**Kick-off: self-standing screw-cap cryovial, 2 ml**

Biobanks and cell laboratories need a sterile, single-use vial to freeze and keep liquid samples. Technicians fill it by pipette, often with one hand busy. We plan 10 million a year.

**Sample**
- It holds 2.0 ml when closed, with room for the liquid to expand as it freezes.
- Fills from 0.6 to 1.6 ml can be read to 0.1 ml.
- A pipette tip, 7 mm across where it passes the mouth, reaches the bottom and leaves little behind.
- The sample stays clear of the parts that fingers and racks touch.

**Handling**
- It stands free on a bench that slopes by 5°, empty or full.
- It opens or closes in 1.5 turns at most, with no more than 0.25 N m from a gloved hand.
- One hand can open it in a locking rack, which we will draw to suit the vial. The vial and rack must take 0.35 N m from a heavy hand.
- Empty mass is 3 g at most, as storage towers are lifted full.

**Environment**
- Storage is in nitrogen vapour, down to −196 °C. Some users first autoclave the vial at 121 °C with the cap loosened.
- The outside is wiped with 70% ethanol or bleach.
- It must not leak at a pressure difference of 95 kPa, the air transport requirement.

**Fits**
- Cryovial rack holes, from 12.7 mm across.
- Storage boxes 50 mm high inside, with cells at 15 mm pitch and dividers 30 mm high.
- Our colour inserts, 9.9 mm across and 4.9 mm high, which users press into the top of the cap.

## Design

**What the cold, the rack and the hand ask for**

The rack hole limits the body to less than 12.7 mm and the box limits the capped height to less than 50 mm. Water grows by about 9% on freezing, so 2.0 ml needs 2.18 ml of room. At 95 kPa the cap is pushed up by 0.095 MPa × 73.8 mm² = 7 N. The larger load is the hand: 0.35 N m, which I check at 0.4 N m.

**Decisions**

1. **Polypropylene for both pieces.** It stands 121 °C, ethanol and bleach. Polyethylene would soften too near the autoclave's temperature. One medical grade for tube and cap makes them shrink alike, so the seal keeps its squeeze in the cold. Frozen PP is notch-brittle, so marks in the wall must be shallow and round.

2. **A round bottom inside a skirt.** A flat bottom would stand, but leaves liquid in its corner. A bare round bottom empties well, but falls over. I put a 9.0 mm round bottom inside a 10.8 mm skirt, with the dome's outside only 0.6 mm above the foot. Across a slot, the foot supports the vial 4.9 mm from its axis. Even with the centre of gravity taken at 30 mm, higher than it is, the vial tips only at atan(4.9/30) = 9°.

3. **A bore that uses the room.** The body is 12.1 mm across at the bottom and 12.4 at the top, which leaves 0.15 mm a side in the smallest hole. The bore widens from 9.0 to 9.6 mm. The dome holds 0.19 ml and the bore 2.30 ml, so 2.49 ml fits under the cap's lip. A bore for only 2.18 ml would add 0.31 ml × 0.9 g/ml = 0.28 g of plastic to the 2.6 g vial. The body wall is 1.4 to 1.5 mm.

4. **Thread outside the neck.** An inside thread would allow a slimmer cap, but it would sit where the sample wets it. Outside, it stays dry beyond the seal. The neck is 11.1 mm across, and 12.3 over the thread.

5. **Two starts, 4 mm a turn.** The cap needs 5 mm of lift to come free. A single start at the same 2 mm pitch would take 2.5 turns; two starts take 1.25. The helix angle is atan(4/(π × 12)) = 6°, shallow enough for PP on PP to hold by friction.

6. **A lip instead of a washer.** A rubber ring is a third piece, and it stiffens and shrinks differently at −196 °C. A flat face seal depends on how hard the user turns. So a ring lip hangs from the cap's cross wall, 2.4 mm long, 0.7 mm thick at the root and 0.5 at the tip.
   - Its tip slopes at 10° and is 9.56 mm across, so it finds the 10.1 mm mouth easily.
   - Its knee, 9.84 mm across, runs into a 3° conical seat that is 9.69 mm there when closed. The squeeze is 0.15 mm on the diameter, or 0.05 to 0.25 mm with both diameters held to ±0.05.
   - The knee touches about 1.1 mm before the rim lands, so the seal is made before the stop.
   - I estimate 100 N of contact force round the ring and 17 MPa in the lip, both still to be tested.

7. **The rim is the stop.** It lands on the cross wall, at the root of the lip. The cap's mouth hangs 0.2 mm below the neck's shoulder, with 0.2 mm of clearance a side, and touches nothing.

8. **Venting before release.** The lip leaves its seat after about a third of a turn, while the thread holds for 1.25 turns. Pressure escapes along the thread before the cap is free. Half a turn open is enough for the autoclave.

9. **Keys in the foot.** The body must stay round for ordinary racks, so the locking features go on the narrower skirt. Two opposite slots drop over keys in the well, and six ribs, 11.8 mm across, suit grooves. The slots' flanks are radial, so torque doesn't spread the skirt. At 0.4 N m each of two flanks takes 400/(2 × 4.7) = 43 N. Over about 4 mm², if the rack's keys fill the slots, that is some 10 MPa.

10. **A cap 14.6 mm wide.** It clears its neighbour at 15 mm pitch by 0.4 mm. The thread's grooves are 12.5 mm across and the grip flutes 0.25 mm deep. A 13.5 mm cap over the same thread would have only 0.25 mm of wall there. The recess narrows from 10.0 to 9.8 mm, so a 9.9 mm insert enters freely and wedges from about 3 mm down.

11. **A scale cut into the wall.** Fourteen ticks run from 0.5 to 1.8 ml, each at the height where the round bottom and tapered bore hold that volume. They are 1.4 to 1.5 mm apart. The ticks at 0.5, 1.0, 1.5 and 1.8 ml are longer. Each is round-bottomed and 0.08 mm deep.

**Making 10 million pairs**

Both pieces are injection moulded, which gives the seal its accuracy and the thread its form in one step.

- **Tube:** a one-piece cavity forms foot and body, so no parting line runs down the body. A core pin forms the bore, and two slides form the neck alone. Ribs and slots draw along the axis. The ticks strip from the cavity with 0.08/6.1 = 1.3% strain. The gate is at the dome's pole; its pip is trimmed to 0.3 mm and stays above the foot.
- **Cap:** the core forms lip and thread, then unscrews while the flutes hold the cap. The grooves therefore run out at the mouth, and the lip narrows all the way to its tip. The gate is in the middle of the recess, on the dry side.
- **Ink:** a pad inks the ticks.
- **Bought parts:** none. The colour insert is supplied separately.

**Closing and packing**

1. Mould both pieces, trim the gates and let the pieces settle.
2. Inspect rims and lips.
3. Ink and cure the scale.
4. Hold the tube by its skirt, lower the cap straight on and screw it to a set torque.
5. Leak test, pack in bags printed "Nitrogen vapour only: never immerse in liquid nitrogen, as the vial can burst. Do not centrifuge", and sterilise with gamma rays.

**Check against the brief**

| Target | Verdict |
|---|---|
| 10 million a year | Suited to multi-cavity moulds; output to be tested |
| 2.0 ml closed, with freezing room | Met: 2.49 ml against 2.18 |
| 0.6 to 1.6 ml read to 0.1 ml | Met: ticks every 0.1 ml from 0.5 to 1.8 |
| 7 mm tip reaches the bottom | Met: bore is 9.0 mm or more down to the dome |
| Little left behind | Round bottom; residue to be tested |
| Sample clear of handled parts | Met when closed: the thread is outside the seal |
| Stands on 5° | Met: tips at 9° or more |
| 1.5 turns at most | Met: 1.25 |
| 0.25 N m by hand | To be tested; estimate 0.18 closing, less opening |
| One-hand opening, 0.35 N m | To be tested with the rack |
| 3 g empty | Met: 2.6 g |
| −196 °C; 121 °C loosened | To be tested |
| Ethanol and bleach | PP resists both; ink to be tested |
| 95 kPa | Leak to be tested. Pressure adds little stress: 0.095 × 4.85/0.70 = 0.7 MPa in the neck at the seal, and 1.24 × 0.095 × (4.92/1.5)² = 1.3 MPa in the cross wall |
| 12.7 mm holes | Met: 12.4 mm body |
| 50 mm boxes, 15 mm pitch | Met: 49 mm high; the 14.6 mm cap sits above the dividers |
| Colour insert | Enters and wedges by size; over the cap's 0.3 mm gate pip, a flat-bottomed insert stands 0.2 mm proud. Grip to be tested |
| Sterile | To be validated |

**Trade-offs I accept**

- The cap is too wide to fill common 9 × 9 boxes with a 14.2 mm pitch.
- Our moulding shop forms inside threads only 0.39 mm deep, so the flanks overlap by 0.29 mm a side, or 0.24 at the limits of size. I estimate 4 MPa on them at 0.4 N m. The neck's 0.6 mm ridges leave room for a deeper cap thread.
- Trimming the cold gates is an extra step that a hot runner would save.
- The skirted vial has no centrifuge rating, and it is for nitrogen vapour, not immersion. Liquid nitrogen that seeps past the lip can burst the vial as it warms, and a screw cap can't be relied on to keep it out. Every bag therefore carries a warning against immersion and spinning, which costs a little print.

design.py (build123d, millimetres) builds the pieces and their assembly, and ends with product, the parts list, where each made piece names the folder of its shop programs. Its other words: bodies: what moves as one, the first standing still; joints: a tree, each at 0 in the pose drawn; holds_by: the pair that keeps a setting, or hand, or load; stops: copies that meet at the end of a range; order: each copy with the way it comes from, and how far; show: about six seconds of the product at work; comes_out: pulls right out; tube: a soft hose that may be pinched shut; yearly: how many are made in a year; spec: the ratings, loads, sizes and flows of such a product; lead: screwed in along its way; tolerances: datums, sizes and fits that matter, by piece.

FILE: design.py
from math import pi, radians, tan

from build123d import *


HEIGHT = 49
DRAFT, SLOT_DRAFT, EDGE_R, CORNER_R, SEAL_R = 1, 3, 0.2, 0.3, 0.1

# Tube; angles are from +x
TUBE_H = 42.5
BODY_D, BODY_LOW_D, BODY_Z = 12.4, 12.1, 7.5  # cryovial standard: goes into holes of 12.7 to 13.8
NECK_D, NECK_H = 11.1, 7.6
MOUTH_D, MOUTH_H, MOUTH_TAPER = 9.6, 2.5, 3  # the lip's conical seat, from its narrow end
MOUTH_LEAD_IN, MOUTH_LEAD_H, MOUTH_BLEND_R = 15, 0.5, 2
DOME_D, DOME_Z, DOME_WALL = 9.0, 6.2, 1.1  # the wall at the pole, where the melt enters
SKIRT_D, SKIRT_H = 10.8, 4.8
SKIRT_WALL, HOLLOW_H = 1.3, 2.1
RIBS_A_SIDE, RIB_STEP, RIB_D, RIB_W, RIB_CHAMFER = 3, 45, 11.8, 1.1, 0.3
SLOT_ARC, SLOT_H, SLOT_ANGLE = 44, 3.7, 20  # two slots

TICKS, LONG_TICKS = range(5, 19), (5, 10, 15, 18)
TICK_R, TICK_DEPTH = 0.3, 0.08  # shallow and round, as PP is notch-brittle when frozen
TICK_END, SHORT_ARC, LONG_ARC = 270, 30, 47

# Cap
CAP_H, CAP_D, GRIP_H, GRIP_TOP_D = 14.3, 14.6, 12.5, 14.0
SHOULDER_D, SHOULDER_H, SHOULDER_R, COLLAR_D, TOP_DRAFT = 13.3, 13.4, 0.5, 11.6, 5
RECESS_D, RECESS_DEPTH = 10.0, 5.0  # takes the colour insert, which is sold apart
FLUTES_A_SIDE, FLUTE_DEPTH, BAND_H = 21, 0.25, 0.9
PANEL_ANGLE, PANEL_ARC = 258, 38  # two plain panels
CAP_MOUTH_D, CAP_MOUTH_H, COUNTERSINK_H = 12.8, 0.8, 0.5
LIP_H, LIP_ROOT_WALL, LIP_TIP_WALL, LIP_DRAFT, LIP_LEAD_IN = 2.4, 0.7, 0.5, 0.5, 10
KNEE_DROP, SQUEEZE = 1.6, 0.15  # the lip seals where its two slopes meet; squeeze on the diameter

PITCH, STARTS, TURNS = 2, 2, 1.25
THREAD_TOP, THREAD_END, THREAD_ARC, RUN_OUT = 41.2, 285, 490, 20
THREAD_D, CREST_W, FLANK, ROOT_DEPTH = 12.3, 0.75, 25, 0.1
PLAY, BACKLASH = 0.2, 0.2  # over the neck's crests, and along the axis
# At 0.4 N m the flanks bear 4 MPa and spread by 0.01, of 0.29 that they overlap
GROOVE_DEPTH = 0.39  # the deepest inside helix that the shop moulds
GROOVE_ARC, OVERRUN = 720, 25  # the cap's grooves are open at its mouth and outrun the neck's ridges

LEAD = PITCH * STARTS
OPEN = 360 * TURNS
CAP_Z = HEIGHT - CAP_H
NECK_Z = TUBE_H - NECK_H
MOUTH_Z = TUBE_H - MOUTH_H
POLE = DOME_Z - DOME_D / 2 - DOME_WALL
SEAT = TUBE_H - CAP_Z  # where the rim stops the cap
FLOOR = CAP_H - RECESS_DEPTH
GROOVE_D = THREAD_D + PLAY
CAP_BORE_D = GROOVE_D - 2 * GROOVE_DEPTH


def lean(height, angle=DRAFT):
    """How far a face at that angle to the axis moves sideways over a height."""
    return height * tan(radians(angle))


SEAL_D = MOUTH_D + 2 * lean(MOUTH_H - KNEE_DROP, MOUTH_TAPER)
KNEE_D = SEAL_D + SQUEEZE


def level(ml):
    """Height at which the round bottom and the tapered bore hold so many millilitres."""
    r = DOME_D / 2
    taper = (MOUTH_D / 2 - r) / (MOUTH_Z - DOME_Z)
    in_bore = 1000 * ml - 2 / 3 * pi * r**3
    return DOME_Z + ((r**3 + 3 * taper * in_bore / pi) ** (1 / 3) - r) / taper


def radial(angle):
    """The plane through the axis at that angle."""
    return Plane.XZ.rotated((0, 0, angle))


def corners(sketch, *points):
    """The sketch's vertices at those points."""
    return [sketch.vertices().sort_by_distance(point)[0] for point in points]


def thread_ridge(wall_d, crest_d, crest_w, arc):
    """One start, rooted in a round wall. It runs out at both ends, the upper one on +x at z = 0."""
    root, crest = wall_d / 2 - ROOT_DEPTH, crest_d / 2
    base, tip = crest_w / 2 + lean(crest - root, FLANK), crest_w / 2 - lean(ROOT_DEPTH, FLANK)
    helix = Helix(LEAD, LEAD * arc / 360, root)
    with BuildPart() as ridge:
        with BuildSketch(Plane.XZ):
            Polygon((root, -base), (crest + ROOT_DEPTH, -tip), (crest + ROOT_DEPTH, tip), (root, base), align=None)
        sweep(path=helix, is_frenet=True)
        Cylinder(crest, HEIGHT, mode=Mode.INTERSECT)
        for end, way in ((0, 1), (arc, -1)):
            low, high = Vector((root + wall_d / 2) / 2, 0), Vector(crest, 0).rotate(Axis.Z, way * RUN_OUT)
            past = (high - low) / 5
            with BuildSketch(Plane.XY.offset(LEAD * end / 360).rotated((0, 0, end))):
                Polygon(low - past, high + past, Vector(3 * crest - 2 * root, 0) - past, align=None)
            extrude(amount=PITCH, both=True, mode=Mode.SUBTRACT)
    return Pos(0, 0, -LEAD * arc / 360) * Rot(0, 0, -arc) * ridge.part


def slot_cutter():
    """A sector about +x; its radial flanks take the rack's key without spreading the skirt."""
    inner, outer = Vector(SKIRT_D / 4, 0), Vector(SKIRT_D, 0)
    with BuildPart() as cutter:
        with BuildSketch():
            Polygon(*(end.rotate(Axis.Z, way * SLOT_ARC / 2) for end, way in ((inner, -1), (outer, -1), (outer, 1), (inner, 1))), align=None)
        extrude(amount=SLOT_H, taper=SLOT_DRAFT)
        fillet(cutter.edges().group_by(Axis.Z)[-1].sort_by(Axis.X)[1:3], CORNER_R)
    return cutter.part


def tick_cutter(z, arc):
    """A ball-ended arc that dips into the body at that height."""
    skin = (BODY_LOW_D + (BODY_D - BODY_LOW_D) * (z - BODY_Z) / (NECK_Z - BODY_Z)) / 2
    with BuildPart() as cutter:
        with BuildSketch(radial(TICK_END - arc)):
            with Locations((skin + TICK_R - TICK_DEPTH, z)):
                Circle(TICK_R)
        revolve(axis=Axis.Z, revolution_arc=arc)
        fillet([end.edge() for end in cutter.faces().filter_by(GeomType.PLANE)], EDGE_R)
    return cutter.part


def make_tube():
    ridge = thread_ridge(NECK_D, THREAD_D, CREST_W, THREAD_ARC)
    slot = slot_cutter()
    ticks = [tick_cutter(level(tick / 10), LONG_ARC if tick in LONG_TICKS else SHORT_ARC) for tick in TICKS]
    with BuildPart() as tube:
        # Skirt with two slots
        with BuildSketch(Plane.XZ) as skirt:
            foot = SKIRT_D / 2 - lean(SKIRT_H)
            root = (foot - SKIRT_WALL - lean(HOLLOW_H), HOLLOW_H)
            Polygon((foot - SKIRT_WALL, 0), (foot, 0), (SKIRT_D / 2, SKIRT_H), (0, SKIRT_H), (0, HOLLOW_H), root, align=None)
            fillet(corners(skirt, root), CORNER_R)
        revolve(axis=Axis.Z)
        with PolarLocations(0, 2, SLOT_ANGLE):
            add(slot, mode=Mode.SUBTRACT)
        # Ribs, chamfered to find the rack's grooves
        with BuildSketch(Plane.XY.offset(BODY_Z)):
            for side in (0, 180):
                with PolarLocations(RIB_D / 2, RIBS_A_SIDE, SLOT_ANGLE + side + RIB_STEP, RIBS_A_SIDE * RIB_STEP):
                    Rectangle((RIB_D - SKIRT_D + SKIRT_WALL) / 2, RIB_W, align=(Align.MAX, Align.CENTER))
        extrude(amount=-BODY_Z, taper=DRAFT)
        chamfer(tube.edges().group_by(Axis.Z)[0].sort_by(lambda edge: edge.center().length)[-2 * RIBS_A_SIDE:], RIB_CHAMFER)
        # Round bottom, body and neck
        with BuildSketch(Plane.XZ) as outside:
            neck = (BODY_D / 2, NECK_Z), (NECK_D / 2, NECK_Z), (NECK_D / 2, TUBE_H)
            with BuildLine():
                TangentArc((0, POLE), (SKIRT_D / 2, SKIRT_H), tangent=(1, 0))
                Polyline((SKIRT_D / 2, SKIRT_H), (BODY_LOW_D / 2, BODY_Z), *neck, (0, TUBE_H), (0, POLE))
            make_face()
            fillet(corners(outside, *neck), EDGE_R)
        revolve(axis=Axis.Z)
        # Bore, with a conical seat for the lip and a blended lead-in
        with BuildSketch(Plane.XZ) as bore:
            seat = MOUTH_D / 2 + lean(MOUTH_H - MOUTH_LEAD_H, MOUTH_TAPER)
            lead_in = (seat, TUBE_H - MOUTH_LEAD_H), (seat + lean(MOUTH_LEAD_H, MOUTH_LEAD_IN), TUBE_H)
            with BuildLine():
                CenterArc((0, DOME_Z), DOME_D / 2, -90, 90)
                Polyline((DOME_D / 2, DOME_Z), (MOUTH_D / 2, MOUTH_Z), *lead_in, (0, TUBE_H), (0, POLE + DOME_WALL))
            make_face()
            fillet(corners(bore, lead_in[0]), MOUTH_BLEND_R)
        revolve(axis=Axis.Z, mode=Mode.SUBTRACT)
        fillet(tube.faces().sort_by(Axis.Z)[-1].inner_wires()[0].edges(), SEAL_R)
        # Thread
        with Locations((0, 0, THREAD_TOP)), PolarLocations(0, STARTS, THREAD_END):
            add(ridge)
        # Ticks, each at the level of its volume
        add(ticks, mode=Mode.SUBTRACT)
    return tube.part


def make_cap():
    groove = thread_ridge(CAP_BORE_D, GROOVE_D, CREST_W + BACKLASH - lean(PLAY, FLANK), GROOVE_ARC)
    with BuildPart() as cap:
        # Skirt, collar and cross wall. The lip hangs from this wall and narrows all the way to its tip, so it draws freely
        with BuildSketch(Plane.XZ) as wall:
            root, tip = KNEE_D / 2 + lean(KNEE_DROP, LIP_DRAFT), KNEE_D / 2 - lean(LIP_H - KNEE_DROP, LIP_LEAD_IN)
            lip = ((root - LIP_ROOT_WALL, SEAT), (tip - LIP_TIP_WALL, SEAT - LIP_H), (tip, SEAT - LIP_H),
                   (KNEE_D / 2, SEAT - KNEE_DROP), (root, SEAT))
            bore = (CAP_BORE_D / 2, SEAT), (CAP_BORE_D / 2, CAP_MOUTH_H + COUNTERSINK_H), (CAP_MOUTH_D / 2 - lean(CAP_MOUTH_H), CAP_MOUTH_H)
            mouth = (CAP_MOUTH_D / 2, 0), (CAP_D / 2, 0)
            shoulder = (GRIP_TOP_D / 2, GRIP_H), (SHOULDER_D / 2, GRIP_H), (SHOULDER_D / 2 - lean(SHOULDER_H - GRIP_H, TOP_DRAFT), SHOULDER_H)
            collar = (COLLAR_D / 2, SHOULDER_H), (COLLAR_D / 2 - lean(CAP_H - SHOULDER_H, TOP_DRAFT), CAP_H)
            recess = (RECESS_D / 2, CAP_H), (RECESS_D / 2 - lean(RECESS_DEPTH), FLOOR)
            Polygon((0, SEAT), *lip, *bore, *mouth, *shoulder, *collar, *recess, (0, FLOOR), align=None)
            fillet(corners(wall, shoulder[2]), SHOULDER_R)
            fillet(corners(wall, lip[0], collar[1], *recess), CORNER_R)
            fillet(corners(wall, lip[2], bore[0], *mouth, collar[0]), EDGE_R)
            fillet(corners(wall, lip[4]), SEAL_R)
        revolve(axis=Axis.Z)
        # Flutes, between the two panels
        for z in (BAND_H, GRIP_H):
            with BuildSketch(Plane.XY.offset(z)):
                with Locations(((CAP_D + (GRIP_TOP_D - CAP_D) * z / GRIP_H) / 2, 0)):
                    RegularPolygon(FLUTE_DEPTH, 4)
        flute = loft(mode=Mode.PRIVATE)
        for side in (0, 180):
            with PolarLocations(0, FLUTES_A_SIDE, PANEL_ANGLE + side + PANEL_ARC / 2, 180 - PANEL_ARC, endpoint=True):
                add(flute, mode=Mode.SUBTRACT)
        # Thread: grooves that the core screws out of; their lower flanks bear on the neck's ridges when the rim is seated
        with Locations((0, 0, THREAD_TOP - CAP_Z + BACKLASH / 2 + LEAD * OVERRUN / 360)), PolarLocations(0, STARTS, THREAD_END + OVERRUN):
            add(groove, mode=Mode.SUBTRACT)
    return cap.part


if __name__ == "__main__":
    assembly = Compound(children=[
        Location((0, 0, 0)) * make_tube(),  # Tube-1
        Location((0, 0, CAP_Z)) * make_cap(),  # Cap-1
    ])

PAIR = ["Cap-1", "Tube-1"]
CLOSE = [-0.05, 0.05]
CREST_Z = THREAD_TOP - LEAD * (THREAD_END % 180) / 360  # where a ridge of the neck passes +x
CAP_GRIP = {"grip": "Cap-1", "at": [(CAP_D + GRIP_TOP_D) / 4, 0, CAP_Z + GRIP_H / 2]}
product = {
    "name": "Self-standing screw-cap cryovial, 2 ml",
    "yearly": 10_000_000,
    "pieces": {
        "Tube": {"folder": "tube", "material": "PP medical", "finish": "clear"},
        "Cap": {"folder": "cap", "material": "PP medical", "finish": "clear"},
    },
    "bodies": {"tube": ["Tube-1"], "cap": ["Cap-1"]},
    # The thread lets go at OPEN; the straight lift after it has no joint of its own
    "joints": [{"name": "cap", "type": "screw", "on": "tube", "moves": "cap", "at": [0, 0, TUBE_H], "axis": [0, 0, 1], "pitch": LEAD,
                "range": [0, OPEN], "comes_out": True, "holds_by": PAIR}],  # the lip in the mouth, and the self-locking thread
    "stops": [{"joint": "cap", "at": 0, "between": PAIR}],  # the rim on the cross wall
    # The cap is set on straight and screwed for the last TURNS only
    "order": [{"put": ["Tube-1"]}, {"put": ["Cap-1"], "from": [0, 0, 1], "travel": 10, "lead": LEAD, "at": [0, 0, TUBE_H]}],
    "show": [{"move": {"cap": OPEN}, "seconds": 3}, {"move": {"cap": 0}, "seconds": 3}],
    # At these limits the lip still presses with 30 N and stays under yield, and the flanks overlap by 0.24 a side
    "tolerances": {
        "Cap": {"datums": [[NECK_D / 2, 0, SEAT]],
                "features": [{"at": [KNEE_D / 2, 0, SEAT - KNEE_DROP], "d": KNEE_D, "size": CLOSE},
                             {"at": [CAP_BORE_D / 2, 0, CREST_Z - CAP_Z - PITCH / 2], "d": CAP_BORE_D, "size": CLOSE},
                             {"at": [GROOVE_D / 2, 0, CREST_Z - CAP_Z], "d": GROOVE_D, "size": CLOSE}]},
        "Tube": {"datums": [[(NECK_D + MOUTH_D) / 4, 0, TUBE_H]],
                 "features": [{"at": [SEAL_D / 2, 0, TUBE_H - KNEE_DROP], "d": SEAL_D, "size": CLOSE},
                              {"at": [THREAD_D / 2, 0, CREST_Z], "d": THREAD_D, "size": CLOSE}]},
    },
    "spec": {
        "size": [CAP_D, CAP_D, HEIGHT], "grams": 2.6,
        "mates": [["Tube-1", "cryovial"]],
        "wetted": PAIR, "meets": ["water", "ethanol", "bleach", "autoclave"],  # autoclaved with the cap half a turn open, which vents it
        "range_c": [-196, 121], "celsius": [-196, 121], "drop_mm": 1000, "bar": 0.95,  # cold in nitrogen vapour, never immersed
        "loads": [{"in": "Tube-1", "bar": 0.95}, {"joint": "cap", "newton_metres": 0.4}],
        "acts": [
            {"act": "lift", "mate": "bench", **CAP_GRIP, "from": 0, "to": 25,
             "curve": [[0, 0.025], [25, 0.025]], "source": "worked"},
            {"act": "press colour insert in", "mate": "colour insert", "grip": "Cap-1", "at": [0, 0, HEIGHT], "hold": "Tube-1",
             "from": 0, "to": RECESS_DEPTH, "by": ["insert wedging in the recess"], "curve": [[0, 0], [3, 5], [RECESS_DEPTH, 20]], "source": "usual value"},
            {"act": "tube into hole", "mate": "cryovial hole", **CAP_GRIP, "from": 25, "to": 0,
             "curve": [[25, -0.025], [0, -0.025]], "source": "worked"},
            # Opened after standing, when the PP has relaxed by a third; the first 18 degrees take up the backlash
            {"act": "screw cap open", "joint": "cap", **CAP_GRIP, "from": 0, "to": OPEN, "hold": "Tube-1", "by": [PAIR],
             "curve": [[0, 0], [3, 95], [18, 65], [70, 30], [110, 12], [125, 2], [OPEN, 1]], "source": "worked"},
            {"act": "screw cap close", "joint": "cap", **CAP_GRIP, "from": OPEN, "to": 0, "hold": "Tube-1", "by": [PAIR],
             "curve": [[OPEN, 1], [108, 2], [90, 20], [55, 47], [18, 80], [5, 95], [0, 180]], "source": "worked"},
            {"act": "tube from hole", "mate": "cryovial hole", **CAP_GRIP, "from": 0, "to": 25,
             "curve": [[0, 0.025], [25, 0.025]], "source": "worked"},
        ],
    },
}
